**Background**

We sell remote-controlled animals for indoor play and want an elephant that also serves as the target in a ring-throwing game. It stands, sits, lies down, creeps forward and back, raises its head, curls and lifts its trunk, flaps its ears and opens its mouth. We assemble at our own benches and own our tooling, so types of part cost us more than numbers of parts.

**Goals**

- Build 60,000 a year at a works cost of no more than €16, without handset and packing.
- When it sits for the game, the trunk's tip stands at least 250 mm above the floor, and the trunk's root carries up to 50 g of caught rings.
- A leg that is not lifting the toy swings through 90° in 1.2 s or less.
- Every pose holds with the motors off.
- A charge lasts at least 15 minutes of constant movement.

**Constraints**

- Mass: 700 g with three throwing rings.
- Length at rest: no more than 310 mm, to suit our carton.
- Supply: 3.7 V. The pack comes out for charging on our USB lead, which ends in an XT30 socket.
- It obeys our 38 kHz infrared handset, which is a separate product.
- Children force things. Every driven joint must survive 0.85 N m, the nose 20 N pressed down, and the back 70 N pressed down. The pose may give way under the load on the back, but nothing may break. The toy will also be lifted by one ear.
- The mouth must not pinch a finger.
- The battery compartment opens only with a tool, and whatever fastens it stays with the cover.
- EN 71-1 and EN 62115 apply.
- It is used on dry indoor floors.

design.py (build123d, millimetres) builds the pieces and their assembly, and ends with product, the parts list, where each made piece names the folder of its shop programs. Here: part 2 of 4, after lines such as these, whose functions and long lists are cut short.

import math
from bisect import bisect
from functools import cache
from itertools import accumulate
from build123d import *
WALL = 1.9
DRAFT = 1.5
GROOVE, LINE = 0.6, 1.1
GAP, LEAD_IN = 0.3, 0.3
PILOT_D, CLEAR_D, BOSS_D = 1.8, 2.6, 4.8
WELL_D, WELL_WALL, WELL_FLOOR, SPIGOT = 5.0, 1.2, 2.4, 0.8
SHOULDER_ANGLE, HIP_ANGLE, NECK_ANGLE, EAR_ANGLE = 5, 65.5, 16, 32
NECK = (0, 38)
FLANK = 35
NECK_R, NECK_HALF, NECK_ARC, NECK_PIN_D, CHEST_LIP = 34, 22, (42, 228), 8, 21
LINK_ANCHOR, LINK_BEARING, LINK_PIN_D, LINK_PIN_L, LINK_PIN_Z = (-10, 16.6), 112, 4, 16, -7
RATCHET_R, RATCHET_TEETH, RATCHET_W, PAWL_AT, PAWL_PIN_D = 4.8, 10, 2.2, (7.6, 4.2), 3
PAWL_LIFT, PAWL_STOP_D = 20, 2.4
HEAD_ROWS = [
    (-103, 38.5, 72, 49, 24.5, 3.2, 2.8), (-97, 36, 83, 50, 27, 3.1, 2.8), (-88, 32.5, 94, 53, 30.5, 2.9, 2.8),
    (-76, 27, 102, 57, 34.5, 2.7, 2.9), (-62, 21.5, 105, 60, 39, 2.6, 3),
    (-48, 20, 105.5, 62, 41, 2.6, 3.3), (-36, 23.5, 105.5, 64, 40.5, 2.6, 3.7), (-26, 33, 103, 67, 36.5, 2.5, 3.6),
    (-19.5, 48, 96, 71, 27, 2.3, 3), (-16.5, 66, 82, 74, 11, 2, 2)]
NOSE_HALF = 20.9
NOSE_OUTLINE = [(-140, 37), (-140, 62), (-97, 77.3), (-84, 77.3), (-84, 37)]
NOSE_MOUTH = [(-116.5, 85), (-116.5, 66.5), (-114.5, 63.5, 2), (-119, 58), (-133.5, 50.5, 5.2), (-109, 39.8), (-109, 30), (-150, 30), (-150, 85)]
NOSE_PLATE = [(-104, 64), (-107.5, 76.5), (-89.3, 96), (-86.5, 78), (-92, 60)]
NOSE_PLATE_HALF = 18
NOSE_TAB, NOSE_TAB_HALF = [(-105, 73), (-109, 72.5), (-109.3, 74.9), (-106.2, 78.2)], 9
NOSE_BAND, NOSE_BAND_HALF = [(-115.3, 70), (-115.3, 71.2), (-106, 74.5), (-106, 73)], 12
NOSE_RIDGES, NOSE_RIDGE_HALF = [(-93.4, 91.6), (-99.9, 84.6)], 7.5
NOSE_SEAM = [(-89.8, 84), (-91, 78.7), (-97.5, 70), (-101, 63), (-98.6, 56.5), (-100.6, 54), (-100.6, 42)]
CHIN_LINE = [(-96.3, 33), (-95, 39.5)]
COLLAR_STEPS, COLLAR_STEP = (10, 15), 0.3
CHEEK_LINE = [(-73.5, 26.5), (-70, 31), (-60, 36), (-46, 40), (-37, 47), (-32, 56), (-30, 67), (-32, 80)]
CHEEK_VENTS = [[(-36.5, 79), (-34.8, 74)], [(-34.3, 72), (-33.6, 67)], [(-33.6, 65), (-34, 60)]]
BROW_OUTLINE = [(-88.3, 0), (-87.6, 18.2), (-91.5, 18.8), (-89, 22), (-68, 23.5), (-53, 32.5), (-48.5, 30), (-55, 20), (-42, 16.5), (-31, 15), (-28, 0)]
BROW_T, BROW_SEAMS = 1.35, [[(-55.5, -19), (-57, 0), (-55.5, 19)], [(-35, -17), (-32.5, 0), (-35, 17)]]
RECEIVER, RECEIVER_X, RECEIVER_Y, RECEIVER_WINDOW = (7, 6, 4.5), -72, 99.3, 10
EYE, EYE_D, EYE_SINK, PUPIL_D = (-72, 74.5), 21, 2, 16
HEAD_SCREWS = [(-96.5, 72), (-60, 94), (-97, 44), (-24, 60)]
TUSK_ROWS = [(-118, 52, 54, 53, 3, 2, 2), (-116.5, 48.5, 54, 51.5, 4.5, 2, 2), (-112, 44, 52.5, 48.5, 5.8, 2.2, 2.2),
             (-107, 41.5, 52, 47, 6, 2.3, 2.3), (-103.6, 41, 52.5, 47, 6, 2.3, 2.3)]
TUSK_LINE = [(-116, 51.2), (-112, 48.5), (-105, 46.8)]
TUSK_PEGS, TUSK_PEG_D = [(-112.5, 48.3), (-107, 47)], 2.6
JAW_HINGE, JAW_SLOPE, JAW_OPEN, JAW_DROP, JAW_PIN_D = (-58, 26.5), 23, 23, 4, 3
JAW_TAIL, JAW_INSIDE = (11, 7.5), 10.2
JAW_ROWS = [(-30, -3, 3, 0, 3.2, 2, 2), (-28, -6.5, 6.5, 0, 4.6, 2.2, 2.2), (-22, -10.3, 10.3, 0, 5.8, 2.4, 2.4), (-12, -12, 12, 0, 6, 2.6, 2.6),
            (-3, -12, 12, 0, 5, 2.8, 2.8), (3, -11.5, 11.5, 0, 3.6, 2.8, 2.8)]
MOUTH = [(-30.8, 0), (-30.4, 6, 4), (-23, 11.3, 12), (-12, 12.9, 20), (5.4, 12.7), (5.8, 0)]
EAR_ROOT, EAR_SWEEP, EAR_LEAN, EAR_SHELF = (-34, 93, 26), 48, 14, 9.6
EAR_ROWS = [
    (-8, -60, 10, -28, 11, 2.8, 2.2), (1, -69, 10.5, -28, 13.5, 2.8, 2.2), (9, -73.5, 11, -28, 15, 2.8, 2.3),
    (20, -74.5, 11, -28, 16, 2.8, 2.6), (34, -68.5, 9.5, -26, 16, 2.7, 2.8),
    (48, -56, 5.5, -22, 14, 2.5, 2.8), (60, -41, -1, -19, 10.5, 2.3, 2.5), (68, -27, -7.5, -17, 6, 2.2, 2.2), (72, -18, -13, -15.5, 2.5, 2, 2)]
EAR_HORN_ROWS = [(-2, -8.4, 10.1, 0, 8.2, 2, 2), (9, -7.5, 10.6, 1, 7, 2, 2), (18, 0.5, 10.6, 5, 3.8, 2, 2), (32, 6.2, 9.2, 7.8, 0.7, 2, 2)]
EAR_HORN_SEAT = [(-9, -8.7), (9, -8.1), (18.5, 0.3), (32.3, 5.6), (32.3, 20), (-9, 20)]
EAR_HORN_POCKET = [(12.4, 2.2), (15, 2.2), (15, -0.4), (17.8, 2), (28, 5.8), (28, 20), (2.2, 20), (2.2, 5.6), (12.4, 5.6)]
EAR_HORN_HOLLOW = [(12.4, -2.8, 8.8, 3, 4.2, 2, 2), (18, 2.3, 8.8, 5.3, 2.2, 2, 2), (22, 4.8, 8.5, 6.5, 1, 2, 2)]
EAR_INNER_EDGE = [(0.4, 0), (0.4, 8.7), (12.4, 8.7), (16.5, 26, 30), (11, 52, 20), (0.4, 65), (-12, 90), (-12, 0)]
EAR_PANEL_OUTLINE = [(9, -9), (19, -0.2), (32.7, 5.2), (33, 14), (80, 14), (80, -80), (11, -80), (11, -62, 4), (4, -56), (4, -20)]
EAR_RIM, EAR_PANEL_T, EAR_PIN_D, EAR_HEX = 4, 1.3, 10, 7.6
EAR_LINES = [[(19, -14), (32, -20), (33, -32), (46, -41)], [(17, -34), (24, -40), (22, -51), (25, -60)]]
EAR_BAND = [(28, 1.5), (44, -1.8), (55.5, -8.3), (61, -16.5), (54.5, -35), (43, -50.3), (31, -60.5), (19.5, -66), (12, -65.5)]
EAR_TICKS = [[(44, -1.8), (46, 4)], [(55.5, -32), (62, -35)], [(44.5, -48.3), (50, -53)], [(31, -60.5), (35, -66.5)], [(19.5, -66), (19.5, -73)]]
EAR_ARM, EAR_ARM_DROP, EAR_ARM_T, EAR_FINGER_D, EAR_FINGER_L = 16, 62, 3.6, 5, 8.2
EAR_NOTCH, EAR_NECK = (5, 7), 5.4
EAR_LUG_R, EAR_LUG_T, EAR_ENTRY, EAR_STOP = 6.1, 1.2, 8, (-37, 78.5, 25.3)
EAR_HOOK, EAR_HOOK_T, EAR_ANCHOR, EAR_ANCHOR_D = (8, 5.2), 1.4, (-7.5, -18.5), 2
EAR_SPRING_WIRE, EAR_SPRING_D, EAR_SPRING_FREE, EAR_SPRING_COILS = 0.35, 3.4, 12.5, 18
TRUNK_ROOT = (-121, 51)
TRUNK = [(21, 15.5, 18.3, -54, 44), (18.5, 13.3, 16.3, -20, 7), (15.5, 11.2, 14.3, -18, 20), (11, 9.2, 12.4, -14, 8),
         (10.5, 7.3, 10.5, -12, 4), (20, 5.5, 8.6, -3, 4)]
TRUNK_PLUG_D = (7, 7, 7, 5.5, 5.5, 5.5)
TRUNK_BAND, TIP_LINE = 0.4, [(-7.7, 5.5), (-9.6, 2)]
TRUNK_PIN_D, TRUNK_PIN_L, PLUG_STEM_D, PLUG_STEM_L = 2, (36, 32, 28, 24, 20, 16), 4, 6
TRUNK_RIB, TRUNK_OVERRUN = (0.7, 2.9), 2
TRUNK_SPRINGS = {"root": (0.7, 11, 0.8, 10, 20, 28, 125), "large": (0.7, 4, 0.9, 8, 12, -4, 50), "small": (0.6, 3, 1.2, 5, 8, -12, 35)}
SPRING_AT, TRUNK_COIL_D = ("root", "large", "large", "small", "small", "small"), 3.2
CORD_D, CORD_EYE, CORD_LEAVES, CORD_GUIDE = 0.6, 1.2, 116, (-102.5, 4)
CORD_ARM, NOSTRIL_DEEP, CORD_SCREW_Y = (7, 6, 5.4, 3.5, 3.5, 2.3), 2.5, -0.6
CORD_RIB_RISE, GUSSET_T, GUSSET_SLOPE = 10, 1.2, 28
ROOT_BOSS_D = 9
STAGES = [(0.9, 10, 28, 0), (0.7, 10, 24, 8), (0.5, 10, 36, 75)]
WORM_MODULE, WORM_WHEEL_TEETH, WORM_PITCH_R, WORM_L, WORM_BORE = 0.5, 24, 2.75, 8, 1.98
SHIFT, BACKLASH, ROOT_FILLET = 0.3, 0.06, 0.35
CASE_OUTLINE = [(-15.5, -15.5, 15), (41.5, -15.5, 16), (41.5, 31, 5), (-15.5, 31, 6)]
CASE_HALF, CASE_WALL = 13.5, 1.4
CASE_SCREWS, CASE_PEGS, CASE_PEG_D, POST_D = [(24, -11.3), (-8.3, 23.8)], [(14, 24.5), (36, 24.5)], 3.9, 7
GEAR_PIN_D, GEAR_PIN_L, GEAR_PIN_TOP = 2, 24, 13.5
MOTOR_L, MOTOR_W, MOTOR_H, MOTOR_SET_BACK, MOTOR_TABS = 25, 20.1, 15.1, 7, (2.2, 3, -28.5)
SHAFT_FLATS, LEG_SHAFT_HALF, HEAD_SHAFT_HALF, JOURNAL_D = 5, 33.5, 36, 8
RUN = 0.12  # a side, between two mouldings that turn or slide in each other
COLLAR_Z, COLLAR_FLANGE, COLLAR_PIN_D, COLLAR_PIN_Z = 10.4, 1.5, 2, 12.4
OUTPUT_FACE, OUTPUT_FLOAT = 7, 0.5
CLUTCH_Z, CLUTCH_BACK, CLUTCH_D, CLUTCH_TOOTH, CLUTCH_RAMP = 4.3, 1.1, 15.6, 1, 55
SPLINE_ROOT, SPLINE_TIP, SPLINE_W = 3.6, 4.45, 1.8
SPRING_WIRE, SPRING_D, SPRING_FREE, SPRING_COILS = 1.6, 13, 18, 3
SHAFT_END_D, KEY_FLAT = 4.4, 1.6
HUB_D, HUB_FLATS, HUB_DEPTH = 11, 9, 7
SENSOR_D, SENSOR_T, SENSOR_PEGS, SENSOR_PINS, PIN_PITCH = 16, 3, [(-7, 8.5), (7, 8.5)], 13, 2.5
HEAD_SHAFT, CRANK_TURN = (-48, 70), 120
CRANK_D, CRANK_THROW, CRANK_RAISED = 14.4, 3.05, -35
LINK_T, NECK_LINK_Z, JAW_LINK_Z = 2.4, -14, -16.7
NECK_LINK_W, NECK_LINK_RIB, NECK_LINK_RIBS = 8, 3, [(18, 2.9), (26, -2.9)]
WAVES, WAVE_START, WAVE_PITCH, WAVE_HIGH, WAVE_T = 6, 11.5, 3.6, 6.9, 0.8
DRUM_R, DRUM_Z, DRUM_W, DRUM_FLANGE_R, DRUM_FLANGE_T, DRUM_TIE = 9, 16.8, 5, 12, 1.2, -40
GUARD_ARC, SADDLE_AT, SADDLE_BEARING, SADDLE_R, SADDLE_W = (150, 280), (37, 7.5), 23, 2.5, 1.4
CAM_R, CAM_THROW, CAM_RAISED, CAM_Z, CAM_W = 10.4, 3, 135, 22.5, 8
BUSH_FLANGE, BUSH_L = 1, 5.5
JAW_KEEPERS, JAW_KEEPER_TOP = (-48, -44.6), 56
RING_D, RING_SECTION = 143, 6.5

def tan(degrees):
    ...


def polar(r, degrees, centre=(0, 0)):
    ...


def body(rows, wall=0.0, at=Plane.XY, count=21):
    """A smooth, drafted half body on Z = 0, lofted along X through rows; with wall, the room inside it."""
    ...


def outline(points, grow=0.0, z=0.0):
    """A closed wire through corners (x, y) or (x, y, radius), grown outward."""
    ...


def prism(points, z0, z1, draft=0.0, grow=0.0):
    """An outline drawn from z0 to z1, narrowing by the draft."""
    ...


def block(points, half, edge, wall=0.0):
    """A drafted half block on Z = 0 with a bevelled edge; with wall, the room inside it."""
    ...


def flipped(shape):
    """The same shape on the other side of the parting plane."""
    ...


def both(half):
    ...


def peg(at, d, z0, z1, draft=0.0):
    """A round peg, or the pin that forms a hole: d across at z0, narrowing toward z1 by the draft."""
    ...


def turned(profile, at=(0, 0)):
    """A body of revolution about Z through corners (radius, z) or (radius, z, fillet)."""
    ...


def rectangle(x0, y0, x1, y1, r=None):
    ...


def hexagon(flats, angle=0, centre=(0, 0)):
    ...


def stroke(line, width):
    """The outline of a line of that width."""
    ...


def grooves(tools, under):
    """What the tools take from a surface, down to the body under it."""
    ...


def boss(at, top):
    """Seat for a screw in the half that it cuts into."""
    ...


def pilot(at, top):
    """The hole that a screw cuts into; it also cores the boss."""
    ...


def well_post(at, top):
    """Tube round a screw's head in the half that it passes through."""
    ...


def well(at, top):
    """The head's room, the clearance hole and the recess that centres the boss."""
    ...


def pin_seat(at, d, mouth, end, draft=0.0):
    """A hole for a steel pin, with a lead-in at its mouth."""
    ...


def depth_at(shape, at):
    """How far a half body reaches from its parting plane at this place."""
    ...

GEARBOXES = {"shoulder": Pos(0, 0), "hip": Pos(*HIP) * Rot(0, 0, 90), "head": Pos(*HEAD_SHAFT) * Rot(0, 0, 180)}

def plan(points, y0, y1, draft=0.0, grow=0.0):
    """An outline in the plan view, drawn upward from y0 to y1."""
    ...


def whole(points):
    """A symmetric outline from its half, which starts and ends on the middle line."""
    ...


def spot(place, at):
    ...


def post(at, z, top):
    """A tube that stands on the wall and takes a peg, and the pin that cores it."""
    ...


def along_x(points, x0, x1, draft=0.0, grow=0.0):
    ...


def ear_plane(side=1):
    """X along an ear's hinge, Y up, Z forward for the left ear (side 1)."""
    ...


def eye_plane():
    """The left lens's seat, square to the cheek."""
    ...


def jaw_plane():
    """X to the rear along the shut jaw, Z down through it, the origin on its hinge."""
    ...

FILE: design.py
@cache
def head_form(wall):
    r, half = NECK_R - wall, NECK_HALF - wall
    shelf = prism([(-wall, -EAR_SHELF - wall), (40, -EAR_SHELF - wall - 2), (40, 30), (-wall, 30)], -40, 40).moved(ear_plane().location)
    eye = turned([(0, -wall), (EYE_D / 2 + 0.1 + 0.65 * wall, -wall), (EYE_D / 2 + 3 + 1.1 * wall, 6), (0, 6)]).moved(eye_plane().location)
    with BuildPart() as form:
        add(body(HEAD_ROWS, wall))
        add([shelf, eye], mode=Mode.SUBTRACT)
        add([block(NOSE_OUTLINE, NOSE_HALF, 4.4, wall * 1.05), block(NOSE_PLATE, NOSE_PLATE_HALF, 3, wall)])
        steps = [(r - z * tan(0.8) - COLLAR_STEP * (k + drop), z - wall / 2) for k, z in enumerate(COLLAR_STEPS) for drop in (0, 1)]
        add(turned([(0, 0), (r, 0), *steps, (steps[-1][0] - 0.15, half, 4.5 - wall), (0, half)], NECK))
    return form.part


@cache
def head_trims():
    """What is left open in front of the nose and under the neck."""
    first, last = NECK_ARC
    collar = [polar(NECK_R + 3, first, NECK), (45, 20), (0, -10), polar(NECK_R + 3, last, NECK), polar(8, last, NECK), polar(11.3, last + 45, NECK) + (7,),
              polar(11.3, first - 45, NECK) + (7,), polar(8, first, NECK)]
    return [prism(NOSE_MOUTH, -1, 23, -0.8), prism(collar, -1, 24, -0.8)]


@cache
def head_openings():
    """Notches in a half's rim: the mouth, and the window for the receiver."""
    x, half = RECEIVER_X, RECEIVER_WINDOW / 2
    return [prism(whole(MOUTH), 0.5, 12).moved(jaw_plane().location),
            plan(whole([(x - half - 0.2, 0), (x - half, half), (x + half, half), (x + half + 0.2, 0)]), RECEIVER_Y + 0.1, 110)]


def ear_bore():
    return peg((0, 0), EAR_PIN_D + 0.3, -WALL - 0.05, 1).moved(ear_plane().location * Rot(0, 90, 0))


def ear_keyways():
    """The lever's lugs pass here when its arm is lifted beyond its travel"""
    entry = 180 + EAR_ARM_DROP - EAR_ANGLE - EAR_ENTRY
    middles = [ear_plane().from_local_coords((-WALL / 2, *polar(EAR_LUG_R - 0.8, entry + turn))) for turn in (0, 180)]
    return [prism(rectangle(x - 1.75, y - 1.35, x + 1.75, y + 1.35), z - 3.2, z + 3.2, 0.6) for x, y, z in middles]


def receiver_seat(top):
    """A channel under the window, with a pocket for the receiver and a slot for its leads"""
    (long, wide, high), x, y = RECEIVER, RECEIVER_X, RECEIVER_Y
    half, floor = long / 2 + 0.15, y - high - 0.1
    return prism(rectangle(x - half - 1.1, floor - 1.1, x + half + 1.1, y + 6), 0, top, -0.5).cut(
        prism(rectangle(x - half, floor, x + half, y + 7), -1, wide / 2 + 0.1), prism(rectangle(x - 2.6, floor + 1, x + 2.6, y + 7), 0, top, 0.5),
        prism(rectangle(x - half, floor - 2, x + half, y), -1, 0.7))


def cord_rib(top):
    """A rib with an eye between two saddles, which leads the cord to the middle, and a notch for the root spring's leg"""
    (x, y), side = (CORD_GUIDE[0], TRUNK_ROOT[1] + CORD_GUIDE[1]), SADDLE_W / 2
    reach, drop = spring_tip(0, 1)
    rest = TRUNK_ROOT[1] + drop + (TRUNK_ROOT[0] + reach - x - 0.6) * tan((TRUNK[0][4] - TRUNK_SPRINGS["root"][5]) / 2)
    rib = prism(rectangle(x - 0.6, rest - 2.5, x + 0.6, y + CORD_RIB_RISE), 0, top, -0.5)
    saddle = plan([(x - SADDLE_R - 0.4, -top), (x - SADDLE_R, -0.5, SADDLE_R - 0.1), (x + SADDLE_R, -0.5, SADDLE_R - 0.1), (x + SADDLE_R + 0.4, -top)], y - 2, y + 2)
    notches = [prism(rectangle(x - 3, low, x + 3, high), -1, deep) for low, high, deep in ((y - side, y + side, 1.5), (rest, rest + 3, 0.8))]
    return rib.cut(*notches).fuse(saddle.intersect(prism(rectangle(x - 5, y - side - 0.02, x + 5, y + side + 0.02), 0, top, -0.5)).solid())


def cord_gusset(top):
    """Braces the left saddle, which the cord pulls forward when the trunk is forced down"""
    x, y, start = CORD_GUIDE[0], TRUNK_ROOT[1] + CORD_GUIDE[1], SADDLE_R + 1
    foot = x + SADDLE_R + (top - start) * tan(GUSSET_SLOPE)
    web = prism(rectangle(x, y - GUSSET_T / 2, foot + 1, y + GUSSET_T / 2), 0, top, -0.5)
    return web.intersect(plan([(x + 1, -start), (x + SADDLE_R, -start), (foot, -top), (x + 1, -top)], y - 2, y + 2)).solid()


@cache
def head_half(screwed_from):
    room, top = head_form(WALL), 45
    sockets = [post(spot(GEARBOXES["head"], at), CASE_HALF + 0.1, top) for at in CASE_PEGS]
    anchor, (stop_x, stop_y, stop_z) = ear_plane().from_local_coords(ear_spring_ends()[1]), EAR_STOP
    with BuildPart() as inside:
        add(room)
        add([tube.cut(pin) for tube, pin in sockets], mode=Mode.SUBTRACT)
        add([(well_post if screwed_from else boss)(at, top) for at in HEAD_SCREWS], mode=Mode.SUBTRACT)
        add(peg(JAW_HINGE, JAW_PIN_D + 3, 12.3, top, -0.5), mode=Mode.SUBTRACT)
        seat = CAM_Z + CAM_W + BUSH_FLANGE + GAP
        add(peg(HEAD_SHAFT, JOURNAL_D + 3.2, seat, top, -0.5).cut(peg(HEAD_SHAFT, JOURNAL_D + 2 * RUN + 0.1, seat - 1, top, 0.5)), mode=Mode.SUBTRACT)
        add([cord_rib(top), receiver_seat(top)], mode=Mode.SUBTRACT)
        # A chamfered boss round the trunk's pivot takes up the side play, so that the far plug stays in its eye
        add(peg(TRUNK_ROOT, ROOT_BOSS_D, TRUNK[0][2] + GAP, NOSE_HALF, -45), mode=Mode.SUBTRACT)
        # A peg for the ear's spring, and a rib on which the lever rests until the cam takes it
        add([peg((anchor.X, anchor.Y), EAR_ANCHOR_D, anchor.Z - 3, anchor.Z + 5, -0.55),
             prism(rectangle(stop_x, stop_y, stop_x + 1.2, EAR_ROOT[1] - EAR_SHELF - 1.5), stop_z, top, -0.5)], mode=Mode.SUBTRACT)
        if screwed_from:
            # Two ribs keep the jaw link on its pin and in its plane
            add([prism(rectangle(x - 0.55, 20, x + 0.55, JAW_KEEPER_TOP), LINK_T + 0.5 - JAW_LINK_Z, top, -0.5) for x in JAW_KEEPERS], mode=Mode.SUBTRACT)
        else:
            add(cord_gusset(top), mode=Mode.SUBTRACT)
    with BuildPart() as half:
        add(head_form(0))
        lines = [*((line, 13) for line in (CHEEK_LINE, *CHEEK_VENTS)), (NOSE_SEAM, NOSE_HALF + 0.4), (CHIN_LINE, -1)]
        add(grooves([prism(stroke(line, LINE), z, top) for line, z in lines], head_form(GROOVE)), mode=Mode.SUBTRACT)
        add([prism(NOSE_TAB, 0, NOSE_TAB_HALF, DRAFT), prism(NOSE_BAND, 0, NOSE_BAND_HALF, 0.6), *(peg(at, LINE, 0, NOSE_RIDGE_HALF, DRAFT) for at in NOSE_RIDGES)])
        add(inside.part, mode=Mode.SUBTRACT)
        add([*head_trims(), *head_openings(), ear_bore(), *ear_keyways()], mode=Mode.SUBTRACT)
        add([peg(TRUNK_ROOT, TRUNK_PLUG_D[0] + GAP, 15, 25), peg(NECK, NECK_PIN_D, 15, 25), peg(EYE, 10, 25, top), peg(JAW_HINGE, JAW_PIN_D + GAP, 11, 16.3)],
            mode=Mode.SUBTRACT)
        add([peg(at, TUSK_PEG_D, NOSE_HALF - 2.2, 23) for at in TUSK_PEGS], mode=Mode.SUBTRACT)
        if screwed_from:
            add([well(at, top) for at in HEAD_SCREWS], mode=Mode.SUBTRACT)
        else:
            add([peg(at, BOSS_D, 0, -SPIGOT + 0.1) for at in HEAD_SCREWS])
            add([pilot(at, min(depth_at(room, at) - 2, 17)) for at in HEAD_SCREWS], mode=Mode.SUBTRACT)
    return half.part


def make_head_left():
    return head_half(False)


def make_head_right():
    with BuildPart() as half:
        add(flipped(head_half(True)))
    return half.part


def make_brow():
    """The smoked panel over the infrared receiver; a spigot locates it in the window and keeps the receiver down."""
    with BuildPart() as under:
        add(both(body(HEAD_ROWS, -0.11)))
        add(plan(rectangle(RECEIVER_X - 3.5, -3.1, RECEIVER_X + 3.5, 3.1), RECEIVER_Y + 0.2, 110, -0.5, 1.1), mode=Mode.SUBTRACT)
    with BuildPart() as brow:
        add(both(body(HEAD_ROWS, -BROW_T)))
        add(plan(whole(BROW_OUTLINE), 78, 112), mode=Mode.INTERSECT)
        add(under.part, mode=Mode.SUBTRACT)
        add(grooves([plan(stroke(line, LINE), 95, 112) for line in BROW_SEAMS], both(body(HEAD_ROWS, 0.3 - BROW_T))), mode=Mode.SUBTRACT)
        add(plan(rectangle(RECEIVER_X - 3, -2.6, RECEIVER_X + 3, 2.6), 98, 102, 0.6), mode=Mode.SUBTRACT)
    return brow.part


def make_eye():
    r, pupil = EYE_D / 2, PUPIL_D / 2
    with BuildPart() as lens:
        with BuildSketch(Plane.XZ):
            with BuildLine():
                Polyline((0, 0.8), (1.53, 0.8), (1.55, -3), (2.7, -3), (2.8, 0), (r, 0), (r, 1.3), (pupil + 0.6, 2), (pupil + 0.3, 1.6), (pupil, 2.1))
                TangentArc((0, 3.2), (pupil, 2.1), tangent=(1, 0))
                Line((0, 3.2), (0, 0.8))
            make_face()
        revolve(axis=Axis.Z)
    return lens.part


def make_tusk_left():
    with BuildPart() as tusk:
        add(body(TUSK_ROWS, count=9))
        add(grooves([prism(stroke(TUSK_LINE, 0.8), 2, 8)], body(TUSK_ROWS, 0.4, count=9)), mode=Mode.SUBTRACT)
        add([turned([(0, -2.1), (TUSK_PEG_D / 2 - 0.3, -2.1), (TUSK_PEG_D / 2 - 0.03, -1.7), (TUSK_PEG_D / 2 - 0.03, 0), (0, 0)], at) for at in TUSK_PEGS])
    return tusk.part


def make_tusk_right():
    with BuildPart() as tusk:
        add(flipped(make_tusk_left()))
    return tusk.part


def jaw_form(wall):
    return body(JAW_ROWS, wall, Plane((0, -JAW_DROP, 0), x_dir=(1, 0, 0), z_dir=(0, -1, 0)), 13)


def jaw_hollow(wall):
    return jaw_form(wall).intersect(prism(rectangle(-40, -20, 10, 0), -JAW_INSIDE, JAW_INSIDE)).solid()


def make_jaw():
    """About its hinge, X along the dish."""
    (x, y), half, rear = JAW_TAIL, JAW_ROWS[-1][2], JAW_ROWS[-1][0] - 0.2
    cheek = [(-2.4, -JAW_DROP - 0.3), (2.2, -JAW_DROP - 0.3), (2.2, 2.2, 1.5), (-2.2, 2.2, 1.5)]
    tail = [*cheek[:2], (3, -0.6), (x + 2.4, y - 1.4, 1.5), (x + 2.2, y + 2.4, 1.5), (x - 1.6, y + 2.4, 1.5), cheek[-1]]
    with BuildPart() as jaw:
        add(jaw_form(0))
        add(both(prism(rectangle(-40, -20, rear, 0), 0, 20, 0.8)), mode=Mode.INTERSECT)
        add(jaw_hollow(1.5), mode=Mode.SUBTRACT)
        add([prism(cheek, JAW_INSIDE, half), prism(tail, -JAW_INSIDE, -half)])
        add([peg((0, 0), JAW_PIN_D + 0.04, s * half, s * 16, 0.55) for s in (1, -1)])
        add([peg(JAW_TAIL, JAW_PIN_D + 1.6, -half, JAW_LINK_Z + GAP, 0.55), peg(JAW_TAIL, JAW_PIN_D, JAW_LINK_Z + GAP, JAW_LINK_Z - LINK_T - 0.2)])
    return jaw.part


def ear_dish(wall):
    """The hollow of an ear, wall further in: the rim is wider than the floor is thick."""
    return flipped(body([(*r[:4], r[4] + EAR_RIM - WALL, *r[5:]) for r in EAR_ROWS], EAR_RIM + wall))


def ear_clearance(more=0.0):
    """What the head takes from the ear as it swings."""
    swept = Solid.revolve(Face(outline([(p[0] + more, *p[1:]) for p in EAR_INNER_EDGE])), 360, Axis.X)
    return swept.cut(prism(rectangle(EAR_INNER_EDGE[0][0] + more, 0.6, 30, 30), -30, 30))


def ear_root():
    """The drafted face toward the head, the socket for the lever, with the rib that keeps the ear on it, and room for its lugs."""
    socket = [(*p, 1) for p in hexagon(EAR_HEX, 90 + EAR_ARM_DROP + EAR_LEAN)]
    rib = along_x(rectangle(-6, EAR_NECK / 2 + 0.1, 6, 6), EAR_NOTCH[0] + 0.15, EAR_NOTCH[1] - 0.15).rotate(Axis.X, 90 + EAR_ARM_DROP + EAR_LEAN)
    lugs = peg((0, 0), 2 * EAR_LUG_R + 0.4, -1, EAR_LUG_T + 0.3).moved(Plane.YZ.location)
    return [both(prism(rectangle(-5, -12, EAR_INNER_EDGE[0][0] + 0.03, 14), 0, 16, -0.7)), along_x(socket, -1, 11).cut(rib), lugs]


@cache
def make_ear_left():
    with BuildPart() as hollow:
        add(ear_dish(0))
        add(prism(EAR_HORN_SEAT, 1, -20, -1), mode=Mode.SUBTRACT)
    with BuildPart() as ear:
        add(flipped(body(EAR_ROWS)))
        add([hollow.part, flipped(body(EAR_ROWS, WALL)).intersect(prism(EAR_HORN_POCKET, 1, -20, 1)).solid()], mode=Mode.SUBTRACT)
        add([ear_clearance(), *ear_root()], mode=Mode.SUBTRACT)
    return ear.part


def make_ear_right():
    with BuildPart() as ear:
        add(flipped(make_ear_left()))
    return ear.part


@cache
def make_ear_horn_left():
    """The front half of the ear's root."""
    with BuildPart() as horn:
        add(body(EAR_HORN_ROWS, count=9))
        add([body(EAR_HORN_HOLLOW, count=5), prism(rectangle(2.2, 5.6, 13, 8.2, 0.6), 0, 2.8, 1), *ear_root()], mode=Mode.SUBTRACT)
    return horn.part


def make_ear_horn_right():
    with BuildPart() as horn:
        add(flipped(make_ear_horn_left()))
    return horn.part


@cache
def make_ear_panel_left():
    with BuildPart() as panel:
        add(ear_dish(0.06))
        add(prism(EAR_PANEL_OUTLINE, -1.2, -20, 1, -0.3), mode=Mode.INTERSECT)
        add([ear_dish(EAR_PANEL_T), ear_clearance(1)], mode=Mode.SUBTRACT)
        floor = ear_dish(EAR_PANEL_T - 0.35)
        for line in (*EAR_LINES, EAR_BAND, *EAR_TICKS):
            add(prism(stroke(line, LINE), -1, -20).intersect(floor).solid(), mode=Mode.SUBTRACT)
    return panel.part


def make_ear_panel_right():
    with BuildPart() as panel:
        add(flipped(make_ear_panel_left()))
    return panel.part


# Trunk: each segment lies along -X from its hinge

def tunnel(stations, r):
    """A room along X through (x, half height, half width)."""
    return Solid.make_loft([outline(rectangle(-h, -w, h, w, r), 0, x).moved(Plane.YZ.location) for x, h, w in stations], ruled=True)


def trunk_skirt(k):
    """How far a segment's round base reaches back into the piece before it."""
    return TRUNK[k][1] * math.sin(math.radians(35 if k else 60))


def trunk_mouth(k):
    """Half the height of the opening in a segment's base."""
    return max(CORD_ARM[k] + 0.9, math.sqrt(TRUNK[k][1] ** 2 - trunk_skirt(k) ** 2) - 2.4)


@cache
def trunk_cores(k):
    """The room that the next segment turns in, the opening from behind, and the slits for the cord and the root spring's leg."""
    long, top = TRUNK[k][0], TRUNK[k][1] + 1
    _, high, wide, _, _ = TRUNK[k + 1]
    high, wide, back, mouth, slope = high + GAP, wide + GAP, trunk_skirt(k), trunk_mouth(k), tan(0.6)
    base = high - long * slope
    front = tunnel([(-long - 14, high + 14 * slope, wide + 14 * slope),
                    *((x, min(base, math.sqrt((base + 0.2) ** 2 - x * x)), wide - (long + x) * slope) for x in (0, 0.3 * back, 0.55 * back, 0.75 * back))],
                   high / 3.6)
    rear = tunnel([(0.7, mouth, wide), (back + 6, mouth + 0.15, wide + 0.15)], 1.2)
    out = math.sqrt(TRUNK[k][1] ** 2 - (base + 1) ** 2) if k else 3.5
    slits = [along_x(rectangle(0, -0.8, s * y, 0.8), x, back + 6, -0.55) for s in ((1,) if k else (1, -1)) for x, y in ((0.7, base), (out, top))]
    return front, rear, slits


def coil_span(k):
    """Z of a spring's rear and front leg. The root's rear leg lies on the middle line, where it passes a slit."""
    _, turns, pitch, *_ = TRUNK_SPRINGS[SPRING_AT[k]]
    return (-turns * pitch / 2, turns * pitch / 2) if k else (0, turns * pitch)


def spring_tip(k, rear):
    """Where a leg of a hinge's spring bears on the piece that it presses down: along that piece from the hinge, and in height."""
    wire, _, _, *legs, spread, _ = TRUNK_SPRINGS[SPRING_AT[k]]
    return spot(Rot(0, 0, (spread - TRUNK[k][4]) / 2), (legs[rear], -(TRUNK_COIL_D + wire) / 2))


def trunk_rib(bearing, edge, z, start, end):
    """A rib from the roof or the floor (edge), drawn from start to end; it has the height of the point (x, y) where something bears on it."""
    y = bearing[1] - math.copysign(abs(start - bearing[0]) * tan(0.55), edge)
    half = (TRUNK_RIB[1] - TRUNK_RIB[0]) / 2
    return along_x(rectangle(y, z - half, edge, z + half), start, end, 0.55)


def trunk_ribs(k):
    """Two floor ribs carry the springs' legs. Their ends, and those of two roof ribs, stop the next segment's base just past its travel."""
    long, high, back = TRUNK[k][0], TRUNK[k][1], trunk_skirt(k)
    _, _, _, curled, raised = TRUNK[k + 1]
    (own_x, own_y), (next_x, next_y), z = spring_tip(k, 0), spring_tip(k + 1, 1), sum(TRUNK_RIB) / 2
    heel = trunk_skirt(k + 1) + (0.13 if k < 4 else 0)
    swept = lambda angle: prism(rectangle(-40, -30, heel, 30), -20, 20).moved(Pos(-long, 0) * Rot(0, 0, -angle))
    floor = [trunk_rib(at, -high, side, back, -long) for at, side in (((next_x - long, next_y), -z), *(((-own_x, own_y), v) for v in {z, coil_span(k)[1]}))]
    roof = [trunk_rib((0, 2.5), high, s * z, back, -long) for s in (1, -1)]
    return [*(rib.cut(swept(curled - TRUNK_OVERRUN)) for rib in floor), *(rib.cut(swept(raised + TRUNK_OVERRUN)) for rib in roof)]


def coil_window(k):
    """Z of the gap in a segment's hub in which the spring sits."""
    z0, z1 = coil_span(k)
    return z0 - 0.65, z1 + 0.65


def trunk_barrel(long, high, wide, edge):
    with BuildPart() as barrel:
        with BuildSketch():
            SlotCenterToCenter(long, 2 * high)
        extrude(amount=wide, taper=0.8)
        fillet(barrel.edges().group_by(Axis.Z)[-1], edge)
        mirror(about=Plane.XY)
    return barrel.part.moved(Pos(-long / 2, 0))


def trunk_plate(points, low, high):
    """The raised plate on a segment's back, drafted to both sides."""
    return plan(whole(points), low - 1, high + 1).intersect(both(prism(rectangle(-40, low, 10, high), 0, 20, 0.8))).solid()


def pivot_hole(face, end):
    """From a segment's side to the spring's window: the seat of a plug's stem, and the bore of the hinge's pin."""
    s, r, bore, deep = math.copysign(1, face), PLUG_STEM_D / 2 + 0.07, TRUNK_PIN_D / 2 + 0.06, PLUG_STEM_L + 0.4
    floor = face - s * deep
    return turned([(0, face), (r + LEAD_IN, face), (r, face - s * LEAD_IN), (r - deep * tan(0.55), floor),
                   (bore + abs(floor - end) * tan(0.55), floor), (bore, end), (0, end)])


def trunk_segment(k):
    long, high, wide, _, _ = TRUNK[k]
    _, inner, _, curled, raised = TRUNK[k + 1]
    # The lips cover the next segment, and clear it at its stops
    over, under = (-long - min(((inner + GAP) * math.cos(a) - inner) / math.sin(a), 1.5)
                   for a in (math.radians(end + TRUNK_OVERRUN + 1) for end in (raised, -curled)))
    eye, back, edge = TRUNK_PLUG_D[k + 1] / 2 + 2.2 - 0.5 * (k > 1), trunk_skirt(k), high / 3
    side = [(back, -high - 3), (back, high + 3), (over, high + 3), (over, inner - 0.5), (-long + 0.5, eye + 0.3),
            (-long - eye, eye - 0.2, eye - 0.6), (-long - eye, 0.2 - eye, eye - 0.6),
            (-long + 0.5, -eye - 0.3), (under, 0.5 - inner), (under, -high - 3)]
    plate, reach, web, over_coil = 0.42 * wide, 0.33 * long, trunk_mouth(k) - 1.1, TRUNK_COIL_D / 2 + 0.55
    front, rear, slits = trunk_cores(k)
    with BuildPart() as inside:
        add(front)
        add([*trunk_ribs(k), prism(rectangle(-0.7, over_coil, 0.7, high), -1, 1)], mode=Mode.SUBTRACT)
        add([rear, *slits])
    with BuildPart() as hub:
        add([prism(rectangle(-0.7, -web, 0.7, web), 1 - wide, wide - 1), peg((0, 0), PLUG_STEM_D + 2.4, 0.5 - wide, wide - 0.5)])
        add(prism(rectangle(-5, -high, 5, high), *coil_window(k)), mode=Mode.SUBTRACT)
        add(prism(rectangle(-0.7, over_coil, 0.7, web), 1 - wide, wide - 1))
    r = CORD_EYE / 2
    cord_eye = turned([(0, -0.7), (r + 0.25, -0.7), (r, -0.3), (r, 0.3), (r + 0.25, 0.7), (0, 0.7)], (CORD_ARM[k], 0)).moved(Plane.YZ.location)
    with BuildPart() as segment:
        add([trunk_barrel(long + 12, high - TRUNK_BAND, wide, edge), trunk_barrel(long + 12, high, wide - edge - 1.5, 0.3)])
        add(both(prism(side, 0, wide + 1, 0.7, 0.15)), mode=Mode.INTERSECT)
        add(trunk_plate([(over - 2.2, 0), (over - 2.1, plate - 2), (over + 0.6, plate), (over + reach, plate - 1.2), (over + reach + 0.2, 0)],
                        high - 0.3, high + 1.3))
        add(inside.part, mode=Mode.SUBTRACT)
        add(hub.part)
        add([cord_eye, peg((-long, 0), TRUNK_PLUG_D[k + 1] + GAP, -wide - 1, wide + 1)], mode=Mode.SUBTRACT)
        add([pivot_hole(face, end) for face, end in zip((-wide, wide), coil_window(k))], mode=Mode.SUBTRACT)
    return segment.part


def make_trunk_root():
    return trunk_segment(0)


def make_trunk_second():
    return trunk_segment(1)


def make_trunk_third():
    return trunk_segment(2)


def make_trunk_fourth():
    return trunk_segment(3)


def make_trunk_fifth():
    return trunk_segment(4)


def tip_cores():
    """The nostril, in which a screw clamps the cord, and the tip's room."""
    long, _, wide, _, _ = TRUNK[-1]
    return tunnel([(-long - 4, 3.1, 4.9), (NOSTRIL_DEEP - long, 3, 4.7)], 1.5), tunnel([(-long + 4, 3, 4.6), (trunk_skirt(5) + 4, 3.4, wide - 3)], 1.5)


def tip_holes():
    """For the cord, and for the screw that clamps it."""
    floor = NOSTRIL_DEEP - TRUNK[-1][0]
    return [peg((y, 0), d, floor, floor + deep, 0.55).moved(Plane.YZ.location) for y, d, deep in ((CORD_ARM[-1], CORD_EYE, 1.5), (CORD_SCREW_Y, PILOT_D + 0.1, 6.5))]


def make_trunk_tip():
    long, high, wide, _, _ = TRUNK[-1]
    back = trunk_skirt(5)
    stations = [(-long, high - 0.8, wide - 2.1), (-6, high - 0.2, wide), (0, high - 0.1, wide), (0.55 * back, 0.93 * high, wide), (back, 0.8 * high, wide)]
    with BuildPart() as tip:
        add(Solid.make_loft([outline(whole([(-h, 0), (0.2 - h, w, 2.3), (h - 0.2, w, 2.3), (h, 0)]), 0, x).moved(Plane.YZ.location) for x, h, w in stations],
                            ruled=True))
        add(trunk_plate([(-9, 0), (-8.9, 2.5), (-7, 4), (-4.5, 3.2), (-4.4, 0)], high - 1, high + 0.4))
        add(both(prism(rectangle(0.1 - long, -10, back - 0.02, 10), 0, 10, 0.8)), mode=Mode.INTERSECT)
        add(tip_cores(), mode=Mode.SUBTRACT)
        add([prism(stroke(TIP_LINE, LINE), s * (wide - 0.9), s * wide) for s in (1, -1)], mode=Mode.SUBTRACT)
        x, y = spring_tip(5, 0)
        add([peg((CORD_SCREW_Y, 0), BOSS_D - 0.2, 3 - long, 9 - long, 0.6).moved(Plane.YZ.location), along_x(rectangle(-4, -BOSS_D / 2, CORD_SCREW_Y, BOSS_D / 2), 3 - long, 9 - long, 0.6),
             trunk_rib((-x, y), -3.9, coil_span(5)[1], 3 - long, 1.5 - x)])
        add([*tip_holes(), *(pin_seat((0, 0), PLUG_STEM_D, s * wide, s * 3) for s in (1, -1))], mode=Mode.SUBTRACT)
    return tip.part


def trunk_plug(d):
    """Its head turns in the piece before, and its stem is pressed on the hinge's pin."""
    stem = PLUG_STEM_D / 2 - 0.03
    with BuildPart() as plug:
        add(turned([(0, -PLUG_STEM_L), (stem - LEAD_IN, -PLUG_STEM_L), (stem, LEAD_IN - PLUG_STEM_L), (stem, -0.25), (stem + 0.25, 0),
                    (d / 2, 0), (d / 2, 1.7), (d / 2 - 0.5, 2.2), (0, 2.2)]))
        add(pin_seat((0, 0), TRUNK_PIN_D - 0.04, -PLUG_STEM_L, 0), mode=Mode.SUBTRACT)
    return plug.part


def make_large_trunk_plug():
    return trunk_plug(TRUNK_PLUG_D[0])


def make_small_trunk_plug():
    return trunk_plug(TRUNK_PLUG_D[-1])

def trunk_spring(kind):
    """Both legs leave the coil's underside and press down, so that the hinge curls. The coils are drawn as a ring"""
    wire, turns, pitch, front, rear, spread, _ = TRUNK_SPRINGS[kind]
    r, half = TRUNK_COIL_D / 2, turns * pitch / 2
    with BuildPart() as spring:
        Cylinder(r + wire / 2 + 0.02, 2 * half + wire + 0.04)
        Hole(r - wire / 2 - 0.02, half + 1)
        for s, leg in ((-1, front), (1, rear)):
            add(peg((-r, -s * half), wire, 0, s * leg).moved(Rot(0, 0, s * spread / 2) * Plane.YZ.location))
    return spring.part


def make_root_spring():
    return trunk_spring("root")


def make_large_trunk_spring():
    return trunk_spring("large")


def make_small_trunk_spring():
    return trunk_spring("small")


def make_ring():
    with BuildPart() as ring:
        Torus(RING_D / 2, RING_SECTION / 2)
    return ring.part


# Gearbox

def axles():
    """The output shaft and the three gear pins, in the case."""
    places = [(0, 0)]
    for module, pinion, wheel, bearing in STAGES:
        places.append(polar(module * (pinion + wheel) / 2, bearing, places[-1]))
    return places


def worm_centre():
    x, y = axles()[-1]
    return x, y + WORM_MODULE * WORM_WHEEL_TEETH / 2 + WORM_PITCH_R + 0.05


def teeth(module, count, shift, z0, z1, thin=BACKLASH):
    """An involute gear of 20 degrees with rounded roots and a tooth on +X."""
    pitch, alpha, blend = module * count / 2, math.radians(20), module * ROOT_FILLET
    base, tip, root = pitch * math.cos(alpha), pitch + module * (0.95 + shift), pitch - module * (1.25 - shift)
    involute = lambda a: math.tan(a) - a
    half = lambda r: math.degrees((module * (math.pi / 2 + 2 * shift * math.tan(alpha)) - thin) / (2 * pitch) + involute(alpha) - involute(math.acos(min(base / r, 1))))
    edges = []
    for k in range(count):
        at = lambda r, side, out=0, k=k: (*polar(r, 360 * k / count + side * (half(r) + math.degrees(out / r))), z0)
        for side in (-1, 1):
            edges += [Edge.make_three_point_arc(*(at(r, side) for r in (base, (base + tip) / 2, tip))), Edge.make_line(at(root + blend, side), at(base, side)),
                      Edge.make_three_point_arc(at(root + blend, side), at(root + 0.3 * blend, side, 0.3 * blend), at(root, side, blend))]
        edges += [Edge.make_line(at(tip, -1), at(tip, 1)), Edge.make_line(at(root, 1, blend), at(root, -1, blend, k + 1))]
    return Solid.extrude(Face(Wire(edges)), (0, 0, z1 - z0))


# Faces of the wheel and the pinion on each pin, from the output back to the worm
GEAR_FACES = [((-1.6, 4), (4, 11.4)), ((-6.4, -2.4), (-2.4, 4.3)), ((-2, 2), (-6.8, -2))]
GEAR_GATE_R, GATE_LUG_W = 3, 1.5  # the gates lie outside the faces that run on the case's bosses


def compound_gear(k):
    (w0, w1), (p0, p1) = GEAR_FACES[k]
    module, _, count, _ = STAGES[k + 1] if k < 2 else (WORM_MODULE, 0, WORM_WHEEL_TEETH, 0)
    with BuildPart() as gear:
        add(teeth(module, count, -SHIFT, w0, w1) if k < 2 else teeth(module, count, 0, w0, w1, 0.08))
        add(teeth(*STAGES[k][:2], SHIFT, p0, p1))
        rim, (face, floor) = module * (count / 2 - 3.8), (w0, w1 - 1.8) if k < 2 else (w1, w0 + 1.8)
        add(turned([(2.3, face), (rim, face), (rim - 0.1, floor), (2.4, floor)]), mode=Mode.SUBTRACT)
        if k:
            # The pinion is too slim for the gate, so a lug beside the hub takes it
            add(prism(rectangle(2, -GATE_LUG_W / 2, GEAR_GATE_R + 1.3, GATE_LUG_W / 2), floor, face, 1))
        Hole(GEAR_PIN_D / 2 + 0.06, 15)
    return gear.part


def make_third_gear():
    return compound_gear(0)


def make_second_gear():
    return compound_gear(1)


def make_worm_wheel():
    return compound_gear(2)


def clutch_teeth(play):
    """Six ramps, pressed by 98 to 113 N. With silicone grease (friction 0.05 to 0.12) they lift at 0.55 to 0.75 N m and go over at 0.85 at most."""
    low, foot, land = CLUTCH_Z + 0.1 - CLUTCH_TOOTH - play, CLUTCH_Z + 0.1, 0.6 + play
    base = land + CLUTCH_TOOTH * tan(CLUTCH_RAMP)
    section = [(-base, foot), (-land, low), (land, low), (base, foot)]
    return [along_x(section, 5.3 - 4 * play, CLUTCH_D / 2 - 0.2 + 10 * play).rotate(Axis.Z, 30 + 60 * k) for k in range(6)]


def splines():
    """The dog slides on these: on the shaft's own hexagon its friction would lock the ramps."""
    half = SPLINE_W / 2
    foot = math.sqrt(SPLINE_ROOT ** 2 - half ** 2)
    return [spot(Rot(0, 0, 60 * k), at) for k in range(6) for at in ((foot, -half), (SPLINE_TIP, -half), (SPLINE_TIP, half), (foot, half))]


def make_output_gear():
    module, _, count, _ = STAGES[0]
    face, web = CLUTCH_Z + 0.1 + OUTPUT_FACE, CLUTCH_Z + 2.3
    with BuildPart() as gear:
        add(teeth(module, count, -SHIFT, CLUTCH_Z + 0.1, face))
        add(turned([(0, face), (9.4, face), (9.3, web), (5.8, web), (5.7, COLLAR_Z), (0, COLLAR_Z)]), mode=Mode.SUBTRACT)
        add(clutch_teeth(0))
        Hole(JOURNAL_D / 2 + RUN, 15)
    return gear.part


def shaft_bore(fit, mouth, end, keyed=False):
    """The shaft's hexagon with a lead-in at its mouth. Keyed, it lacks the corner on +X, as the ends of the head shaft do."""
    corners, step = hexagon(SHAFT_FLATS), math.copysign(LEAD_IN, end - mouth)
    if keyed:
        corners[:1] = [(KEY_FLAT, s * (corners[0][0] - KEY_FLAT) * tan(60)) for s in (-1, 1)]
    return Solid.make_loft([outline(corners, fit / 2 + more, z) for z, more in ((mouth, LEAD_IN), (mouth + step, 0), (end, 0))], ruled=True)


def make_clutch_dog():
    with BuildPart() as dog:
        add(peg((0, 0), CLUTCH_D, CLUTCH_BACK, CLUTCH_Z + 0.1, 0.6))
        add([*clutch_teeth(0.04), prism(splines(), -10, 10, grow=RUN + 0.04)], mode=Mode.SUBTRACT)
    return dog.part


def make_clutch_spring():
    """The room that the coils take."""
    with BuildPart() as spring:
        Cylinder(SPRING_D / 2, COLLAR_Z + CLUTCH_BACK, align=(Align.CENTER, Align.CENTER, Align.MIN))
        Hole(SPRING_D / 2 - SPRING_WIRE, 20)
    return spring.part


def collar(sleeve, fit):
    """Thrust flange and journal in the case. A cross pin lies in its slot and takes the clutch spring's push into the shaft."""
    r, floor, slot = JOURNAL_D / 2, COLLAR_PIN_Z - COLLAR_PIN_D / 2 - COLLAR_Z, COLLAR_PIN_D / 2 + 0.05
    top, rim = floor + COLLAR_PIN_D, SPRING_D / 2 + 0.2
    with BuildPart() as part:
        add([sleeve, turned([(0, 0), (rim, 0), (rim, COLLAR_FLANGE), (r, COLLAR_FLANGE), (r, top - LEAD_IN), (r - LEAD_IN, top), (0, top)])])
        add([shaft_bore(fit, top, -20), prism(rectangle(-slot, -10, slot, 10), floor, 10)], mode=Mode.SUBTRACT)
    return part.part


def make_shaft_collar():
    """Slides on to the shaft. The output gear turns on its sleeve when the clutch slips."""
    r = JOURNAL_D / 2
    return collar(turned([(0, -5.6), (r - 0.3, -5.6), (r, -5.3), (r, 0), (0, 0)]), 0.08)


def make_clutch_hub():
    """Its splines end short of the output gear, so that the spring alone presses the clutch."""
    end = OUTPUT_FLOAT - COLLAR_Z - CLUTCH_Z - 0.1
    return collar(prism(splines(), end, 0, -0.55).cut(prism(hexagon(SHAFT_FLATS - 0.02), -5, end - 1, -0.55)), -0.06)


def make_shaft_bush():
    """The head shaft's journal in the head's side; its flange keeps cams, drum and crank on the shaft."""
    r = JOURNAL_D / 2
    with BuildPart() as bush:
        add(turned([(0, 0), (r + 1.5, 0), (r + 1.5, BUSH_FLANGE), (r, BUSH_FLANGE), (r, BUSH_L - 0.4), (r - 0.4, BUSH_L), (0, BUSH_L)]))
        add(shaft_bore(-0.06, 0, BUSH_L, keyed=True), mode=Mode.SUBTRACT)
    return bush.part


def make_worm():
    """Single start, right hand; the thread's middle crosses +X at Z = 0."""
    lead, tip, root = math.pi * WORM_MODULE, WORM_PITCH_R + 0.85 * WORM_MODULE, WORM_PITCH_R - 1.15 * WORM_MODULE
    half = lambda r: lead / 4 + (r - WORM_PITCH_R) * tan(20)
    section = Face(outline([(root, -half(root)), (tip + 0.1, -half(tip + 0.1)), (tip + 0.1, half(tip + 0.1)), (root, half(root))])).moved(Plane.XZ.location)
    turn = Solid.sweep(section, Edge.make_helix(lead, lead, WORM_PITCH_R), is_frenet=True)
    with BuildPart() as worm:
        Cylinder(tip, WORM_L, rotation=(0, 0, 45))
        for k in range(-4, 3):
            add(turn.moved(Pos(0, 0, (k + 0.5) * lead)), mode=Mode.SUBTRACT)
        Hole(WORM_BORE / 2, 10)
    return worm.part


def motor_notches():
    """Seats for the motor's two bosses, and the way out for its leads."""
    x, y = worm_centre()
    front, lead = x - MOTOR_SET_BACK, x - MOTOR_SET_BACK + MOTOR_TABS[2]
    along = lambda d, x0, x1: peg((y, 0), d, x0, x1).moved(Plane.YZ.location)
    return [along(6.25, front - 1, front + 2), along(10.1, front - MOTOR_L - 2, front - MOTOR_L + 1),
            prism(rectangle(lead - 1.3, y + 6, lead + 1.3, y + 12), 0, MOTOR_TABS[0] + 1)]


def cord_guides():
    """A guard that keeps a slack cord between the drum's flanges, and a saddle between two horns that leads it off square."""
    z, r, (first, last) = DRUM_Z + DRUM_W / 2 - CORD_D / 2, DRUM_FLANGE_R + 0.2, GUARD_ARC
    foot, top, side = CASE_HALF - 1, DRUM_Z + DRUM_W, SADDLE_W / 2
    sector = prism([(0, 0), polar(30, first), polar(30, (first + last) / 2), polar(30, last)], foot, top, 0.6)
    guard = turned([(r, foot), (r + 1.3, foot), (r + 1.2, top), (r + 0.1, top)]).intersect(sector).solid()
    saddle = plan([(-SADDLE_R - 0.1, -foot), (-SADDLE_R, -z, SADDLE_R - 0.1), (SADDLE_R, -z, SADDLE_R - 0.1), (SADDLE_R + 0.1, -foot)], -side - 0.2, side + 0.2)
    horns = [prism(rectangle(-1.8, s * side, 1.8, s * (side + 1.3), 0.6), foot, top + 1.5, 0.6) for s in (1, -1)]
    return [guard, *(part.moved(Pos(*SADDLE_AT) * Rot(0, 0, SADDLE_BEARING)) for part in (saddle, *horns))]


def case_half(left):
    floor, (x, y) = CASE_HALF - CASE_WALL, worm_centre()
    front, back, wall = x - MOTOR_SET_BACK, x - MOTOR_SET_BACK - MOTOR_L, CASE_OUTLINE[2][1] - 1
    with BuildPart() as case:
        add(prism(CASE_OUTLINE, 0, CASE_HALF, 0.8))
        fillet(case.edges().group_by(Axis.Z)[-1], 1.8)
        add(prism(CASE_OUTLINE, 0, floor, 0.8, -CASE_WALL), mode=Mode.SUBTRACT)
        add([prism(rectangle(front + 0.1, y - 4.6, front + 1.1, wall), 0, floor, -0.5),
             prism(rectangle(back - 1.1, y - 6.6, back - 0.1, wall), 0, floor, -0.5)])
        add(prism(rectangle(back + 8, y - MOTOR_H / 2 - 1.2, front - 6, y - MOTOR_H / 2 - 0.2), 2, floor, -0.5))
        add([prism(rectangle(at - 0.6, y - MOTOR_H / 2 - 0.5, at + 0.6, wall), MOTOR_W / 2 + 0.05, floor) for at in (back + 9, front - 7)])
        add(motor_notches(), mode=Mode.SUBTRACT)
        for at, faces in zip(axles()[1:], GEAR_FACES):
            z = (max(map(max, faces)) if left else -min(map(min, faces))) + 0.2
            add(peg(at, 4.2, z, floor, -0.7))
            end = (GEAR_PIN_TOP if left else GEAR_PIN_L - GEAR_PIN_TOP) + 0.1
            if left:
                add(peg(at, 4.6, floor, end + 1, 3))
            add([peg(at, GEAR_PIN_D + (-0.02 if left else 0.04), 0, end), peg(at, GEAR_PIN_D + 0.1, end - 4.1, 0, -0.6)], mode=Mode.SUBTRACT)
        add([turned([(0.9, CASE_HALF), (CASE_PEG_D / 2, CASE_HALF), (CASE_PEG_D / 2, CASE_HALF + 2.6), (CASE_PEG_D / 2 - 0.4, CASE_HALF + 3),
                     (0.9, CASE_HALF + 3)], at) for at in CASE_PEGS])
        add(peg((0, 0), JOURNAL_D + 0.2, 0, 20), mode=Mode.SUBTRACT)
        if left:
            add(prism(stroke([CASE_SCREWS[0], (CASE_SCREWS[0][0], CASE_OUTLINE[0][1] + 1)], BOSS_D - 0.4), 0, floor, -0.5))
            add([*cord_guides(), *(boss(at, floor).fuse(peg(at, BOSS_D, 0, -SPIGOT + 0.1)) for at in CASE_SCREWS)])
            add([*(pilot(at, floor - 1) for at in CASE_SCREWS), *(peg(at, 1.6, floor - 1, 20) for at in SENSOR_PEGS)], mode=Mode.SUBTRACT)
        else:
            # The neck link's pin is pressed into a boss that a web ties to the wall
            web = stroke([LINK_ANCHOR, (CASE_OUTLINE[0][0] + 1, LINK_ANCHOR[1])], LINK_PIN_D + 1.4)
            add([*(well_post(at, floor) for at in CASE_SCREWS), peg(LINK_ANCHOR, LINK_PIN_D + 3.4, -LINK_PIN_Z - 1.2, floor, -0.6), prism(web, -LINK_PIN_Z - 1.2, floor, -0.6)])
            add([*(well(at, CASE_HALF + 1) for at in CASE_SCREWS), pin_seat(LINK_ANCHOR, LINK_PIN_D + 0.02, CASE_HALF, -LINK_PIN_Z, 0.52)], mode=Mode.SUBTRACT)
            mirror(about=Plane.XY, mode=Mode.REPLACE)
    return case.part


def make_gearbox_left():
    return case_half(True)


def make_gearbox_right():
    return case_half(False)


def hex_shaft(half):
    with BuildPart() as shaft:
        with BuildSketch():
            RegularPolygon(SHAFT_FLATS / 2, 6, major_radius=False)
        extrude(amount=half, both=True)
        end = SHAFT_END_D / 2
        add(turned([(0, -half), (end, -half), (end + 1, 1 - half), (end + 1, half - 1), (end, half), (0, half)]), mode=Mode.INTERSECT)
        with BuildSketch(Plane.XZ):
            with Locations((0, COLLAR_PIN_Z), (0, -COLLAR_PIN_Z)):
                Circle(COLLAR_PIN_D / 2 + 0.025)
        extrude(amount=SHAFT_FLATS, both=True, mode=Mode.SUBTRACT)
    return shaft.part


def make_leg_shaft():
    return hex_shaft(LEG_SHAFT_HALF)


def make_head_shaft():
    """One corner is milled off at each end: it clocks drum, crank and cams, and its shoulder stops the first of each stack."""
    with BuildPart() as shaft:
        add(hex_shaft(HEAD_SHAFT_HALF))
        add([prism(rectangle(KEY_FLAT, -5, 5, 5), s * DRUM_Z, s * HEAD_SHAFT_HALF) for s in (1, -1)], mode=Mode.SUBTRACT)
    return shaft.part


def make_leg_hub():
    """Z as on the left end of the shaft: socket, thrust flange, journal in the torso, hexagon in the leg."""
    r, face = HUB_D / 2, FLANK + 0.6
    with BuildPart() as hub:
        add(turned([(0, FLANK - 16), (r - 0.9, FLANK - 16), (r - 0.8, FLANK - 5.7), (r + 2, FLANK - 5.7), (r + 2, FLANK - 4.2),
                    (r, FLANK - 4.2), (r, face - 0.3), (r - 0.3, face), (0, face)]))
        add(prism(hexagon(HUB_FLATS), face, face + HUB_DEPTH, 0.5, 0.06))
        add([prism(hexagon(SHAFT_FLATS - 0.09), LEG_SHAFT_HALF, FLANK - 17, -0.55), prism(hexagon(SHAFT_FLATS + 0.8), FLANK - 16, FLANK - 15.5, 45),
             peg((0, 0), PILOT_D + 0.1, face + HUB_DEPTH, LEG_SHAFT_HALF - 1, 0.55)], mode=Mode.SUBTRACT)
    return hub.part


# Head drive

def about(centre, angle):
    """A turn that lifts the front."""
    return Pos(*centre) * Rot(0, 0, -angle) * Pos(-centre[0], -centre[1])


def crank_centre():
    return polar(CRANK_THROW, CRANK_RAISED, HEAD_SHAFT)


def link_ends():
    """The pins that the neck link and the jaw link reach, seen from the head."""
    return spot(about(NECK, -NECK_ANGLE), LINK_ANCHOR), spot(Pos(*JAW_HINGE) * Rot(0, 0, -JAW_SLOPE), JAW_TAIL)


def link_eyes(long, pin):
    with BuildSketch() as eyes:
        Circle(CRANK_D / 2 + 2.1)
        with Locations((long, 0)):
            Circle(pin)
    with BuildSketch() as bores:
        Circle(CRANK_D / 2 + RUN)
        with Locations((long, 0)):
            Circle(pin / 2 + RUN)
    return eyes.sketch, bores.sketch


def make_neck_link():
    long = math.dist(crank_centre(), link_ends()[0])
    eyes, bores = link_eyes(long, LINK_PIN_D)
    with BuildPart() as rod:
        with BuildSketch():
            add(eyes)
            Rectangle(long, NECK_LINK_W - 0.2, align=(Align.MIN, Align.CENTER))
            add(bores, mode=Mode.SUBTRACT)
        extrude(amount=-LINK_T)
        add([prism(rectangle(start, y - 0.9, long - 6, y + 0.9, 0.8), -LINK_T, -LINK_T - NECK_LINK_RIB, 1) for start, y in NECK_LINK_RIBS])
    return rod.part


def make_jaw_link():
    """A zigzag spring, 0.2 N a millimetre: it moves the light jaw, and gives way to a finger in the mouth."""
    long = math.dist(crank_centre(), link_ends()[1])
    eyes, bores = link_eyes(long, JAW_PIN_D)
    last = WAVE_START + WAVES * WAVE_PITCH
    with BuildPart() as rod:
        with BuildSketch():
            add(eyes)
            for x0, x1 in ((0, WAVE_START), (last, long)):
                add(Face(outline(rectangle(x0, -1.2, x1, 1.2))))
            for k in range(WAVES):
                with BuildSketch(mode=Mode.PRIVATE) as wave:
                    SlotOverall(2 * WAVE_HIGH, WAVE_PITCH + WAVE_T, rotation=90)
                    SlotOverall(2 * (WAVE_HIGH - WAVE_T), WAVE_PITCH - WAVE_T, rotation=90, mode=Mode.SUBTRACT)
                    Rectangle(10, 10, align=(Align.CENTER, Align.MAX if k % 2 else Align.MIN), mode=Mode.INTERSECT)
                add(wave.sketch.moved(Pos(WAVE_START + (k + 0.5) * WAVE_PITCH, 0)))
            add(bores, mode=Mode.SUBTRACT)
        extrude(amount=-LINK_T)
    return rod.part


def make_head_crank():
    """An eccentric that carries both links."""
    start, end, at = NECK_LINK_Z + 0.3, JAW_LINK_Z - LINK_T - 0.2, (CRANK_THROW, 0)
    with BuildPart() as crank:
        add(turned([(0, start), (CRANK_D / 2 - 0.3, start), (CRANK_D / 2, start - 0.3), (CRANK_D / 2, end), (CRANK_D / 2 + 1.5, end),
                    (CRANK_D / 2 + 1.5, end - 1.3), (0, end - 1.3)], at))
        add(peg((0, 0), JOURNAL_D, end - 1.3, -CAM_Z))
        bore = shaft_bore(-0.06, start, -DRUM_Z).fuse(shaft_bore(-0.06, start, -CAM_Z, keyed=True))
        add([bore.rotate(Axis.Z, CAM_RAISED - CRANK_RAISED), *(peg(polar(4.4, a, at), 2.8, start, end + 0.5) for a in (-96, -32, 32, 96))], mode=Mode.SUBTRACT)
    return crank.part


def make_ear_cam():
    """The key lies in line with the lobe, so either face may go on first."""
    at = (CAM_THROW, 0)
    with BuildPart() as cam:
        add(peg(at, 2 * CAM_R, -CAM_W / 2, CAM_W / 2))
        add([peg(at, 2 * CAM_R - 3, s * CAM_W / 2, s * 0.9, 1).cut(peg((0, 0), 8.8, -9, 9)) for s in (1, -1)], mode=Mode.SUBTRACT)
        add(both(shaft_bore(-0.06, CAM_W / 2, 0, keyed=True)), mode=Mode.SUBTRACT)
    return cam.part


def drum_tie():
    """The hole that takes the cord from the groove to its knot in the drum's hollow."""
    return peg((0, DRUM_W / 2), CORD_EYE, DRUM_R - 2.5, DRUM_R + 1).moved(Plane.YZ.location)


def make_trunk_drum():
    """Its hub reaches from the shaft's shoulder to the ear cam."""
    t, hub = DRUM_FLANGE_T, CAM_Z - DRUM_Z
    with BuildPart() as drum:
        add(turned([(0, 0), (DRUM_FLANGE_R, 0), (DRUM_FLANGE_R, t - 0.2), (DRUM_R, t + 0.2), (DRUM_R, DRUM_W - t - 0.2), (DRUM_FLANGE_R, DRUM_W - t + 0.2),
                    (DRUM_FLANGE_R, DRUM_W), (DRUM_R - 1.5, DRUM_W), (DRUM_R - 1.6, t + 0.2), (4.4, t + 0.2), (4.3, hub), (0, hub)]))
        add([shaft_bore(-0.06, 0, hub, keyed=True).rotate(Axis.Z, CAM_RAISED - DRUM_TIE), drum_tie()], mode=Mode.SUBTRACT)
    return drum.part


def lever_notches(reach):
    return [prism(rectangle(-5, s * EAR_NECK / 2, 5, s * reach), *EAR_NOTCH) for s in (1, -1)]


def make_ear_lever():
    """Z runs out along the ear's hinge, X along the arm that rides on the cam.

    Two lugs pass the keyways in the head and lock it there with a turn. A rib in the ear lies in one of its two notches.
    """
    inner, r, finger, face = -WALL - 0.2, EAR_PIN_D / 2, EAR_FINGER_D / 2, 0.15 + EAR_LUG_T
    back, mid, hooks = inner - EAR_ARM_T, inner - EAR_ARM_T / 2, [(EAR_HOOK[0], s * EAR_HOOK[1]) for s in (1, -1)]
    with BuildPart() as lever:
        add(turned([(0, back), (r + 1.2, back), (r + 1.2, inner), (r, inner), (r, face - LEAD_IN), (r - LEAD_IN, face), (0, face)]))
        add([prism([(*p, 1.1) for p in hexagon(EAR_HEX - 0.04)], face, 9, 0.55), prism(rectangle(-1, -EAR_LUG_R, 1, EAR_LUG_R, 0.4), 0.15, face)])
        add(prism([(3, -4.8), (EAR_ARM, 0.1 - finger), (EAR_ARM, finger - 0.1), (3, 4.8)], inner, back))
        add(turned([(0, inner - EAR_FINGER_L), (finger - 0.07, inner - EAR_FINGER_L, 1), (finger, mid + EAR_HOOK_T / 2), (finger, inner), (0, inner)], (EAR_ARM, 0)))
        add([peg(at, 4.2, mid - EAR_HOOK_T / 2, mid + EAR_HOOK_T / 2) for at in hooks])
        add([peg((0, 0), 3.8, back - 1, 7.5, 1), peg((EAR_ARM, 0), 2, inner, inner + 1.5 - EAR_FINGER_L, 1)], mode=Mode.SUBTRACT)
        add([*lever_notches(6), *(peg(at, 1.4, back, inner) for at in hooks)], mode=Mode.SUBTRACT)
    return lever.part


def ear_spring_ends(side=1):
    """The hole in the lever's lug and the peg in the head, in the plane of an ear's hinge."""
    x = -WALL - 0.2 - EAR_ARM_T / 2
    y, z = spot(Rot(0, 0, 90 + EAR_ARM_DROP - EAR_ANGLE), EAR_HOOK)
    return Vector(x, y, side * z), Vector(x, EAR_ANCHOR[0], side * EAR_ANCHOR[1])


def make_ear_spring():
    """Holds the lever on its cam. The room that coils and hooks take"""
    hook, anchor = ear_spring_ends()
    with BuildPart() as spring:
        Cylinder(EAR_SPRING_D / 2, (anchor - hook).length, align=(Align.CENTER, Align.CENTER, Align.MIN))
        Hole(EAR_SPRING_D / 2 - EAR_SPRING_WIRE, 40)
    return spring.part


def pawl_tip():
    return polar(RATCHET_R - 0.98, 84, (-PAWL_AT[0], -PAWL_AT[1]))


def pawl_stop():
    """Where the peg stands that keeps the pawl from falling over when the toy is turned upside down."""
    x, y = pawl_tip()
    return spot(Pos(*PAWL_AT) * Rot(0, 0, -PAWL_LIFT), (x + 3.6, y + 3.6 + PAWL_STOP_D / 2))
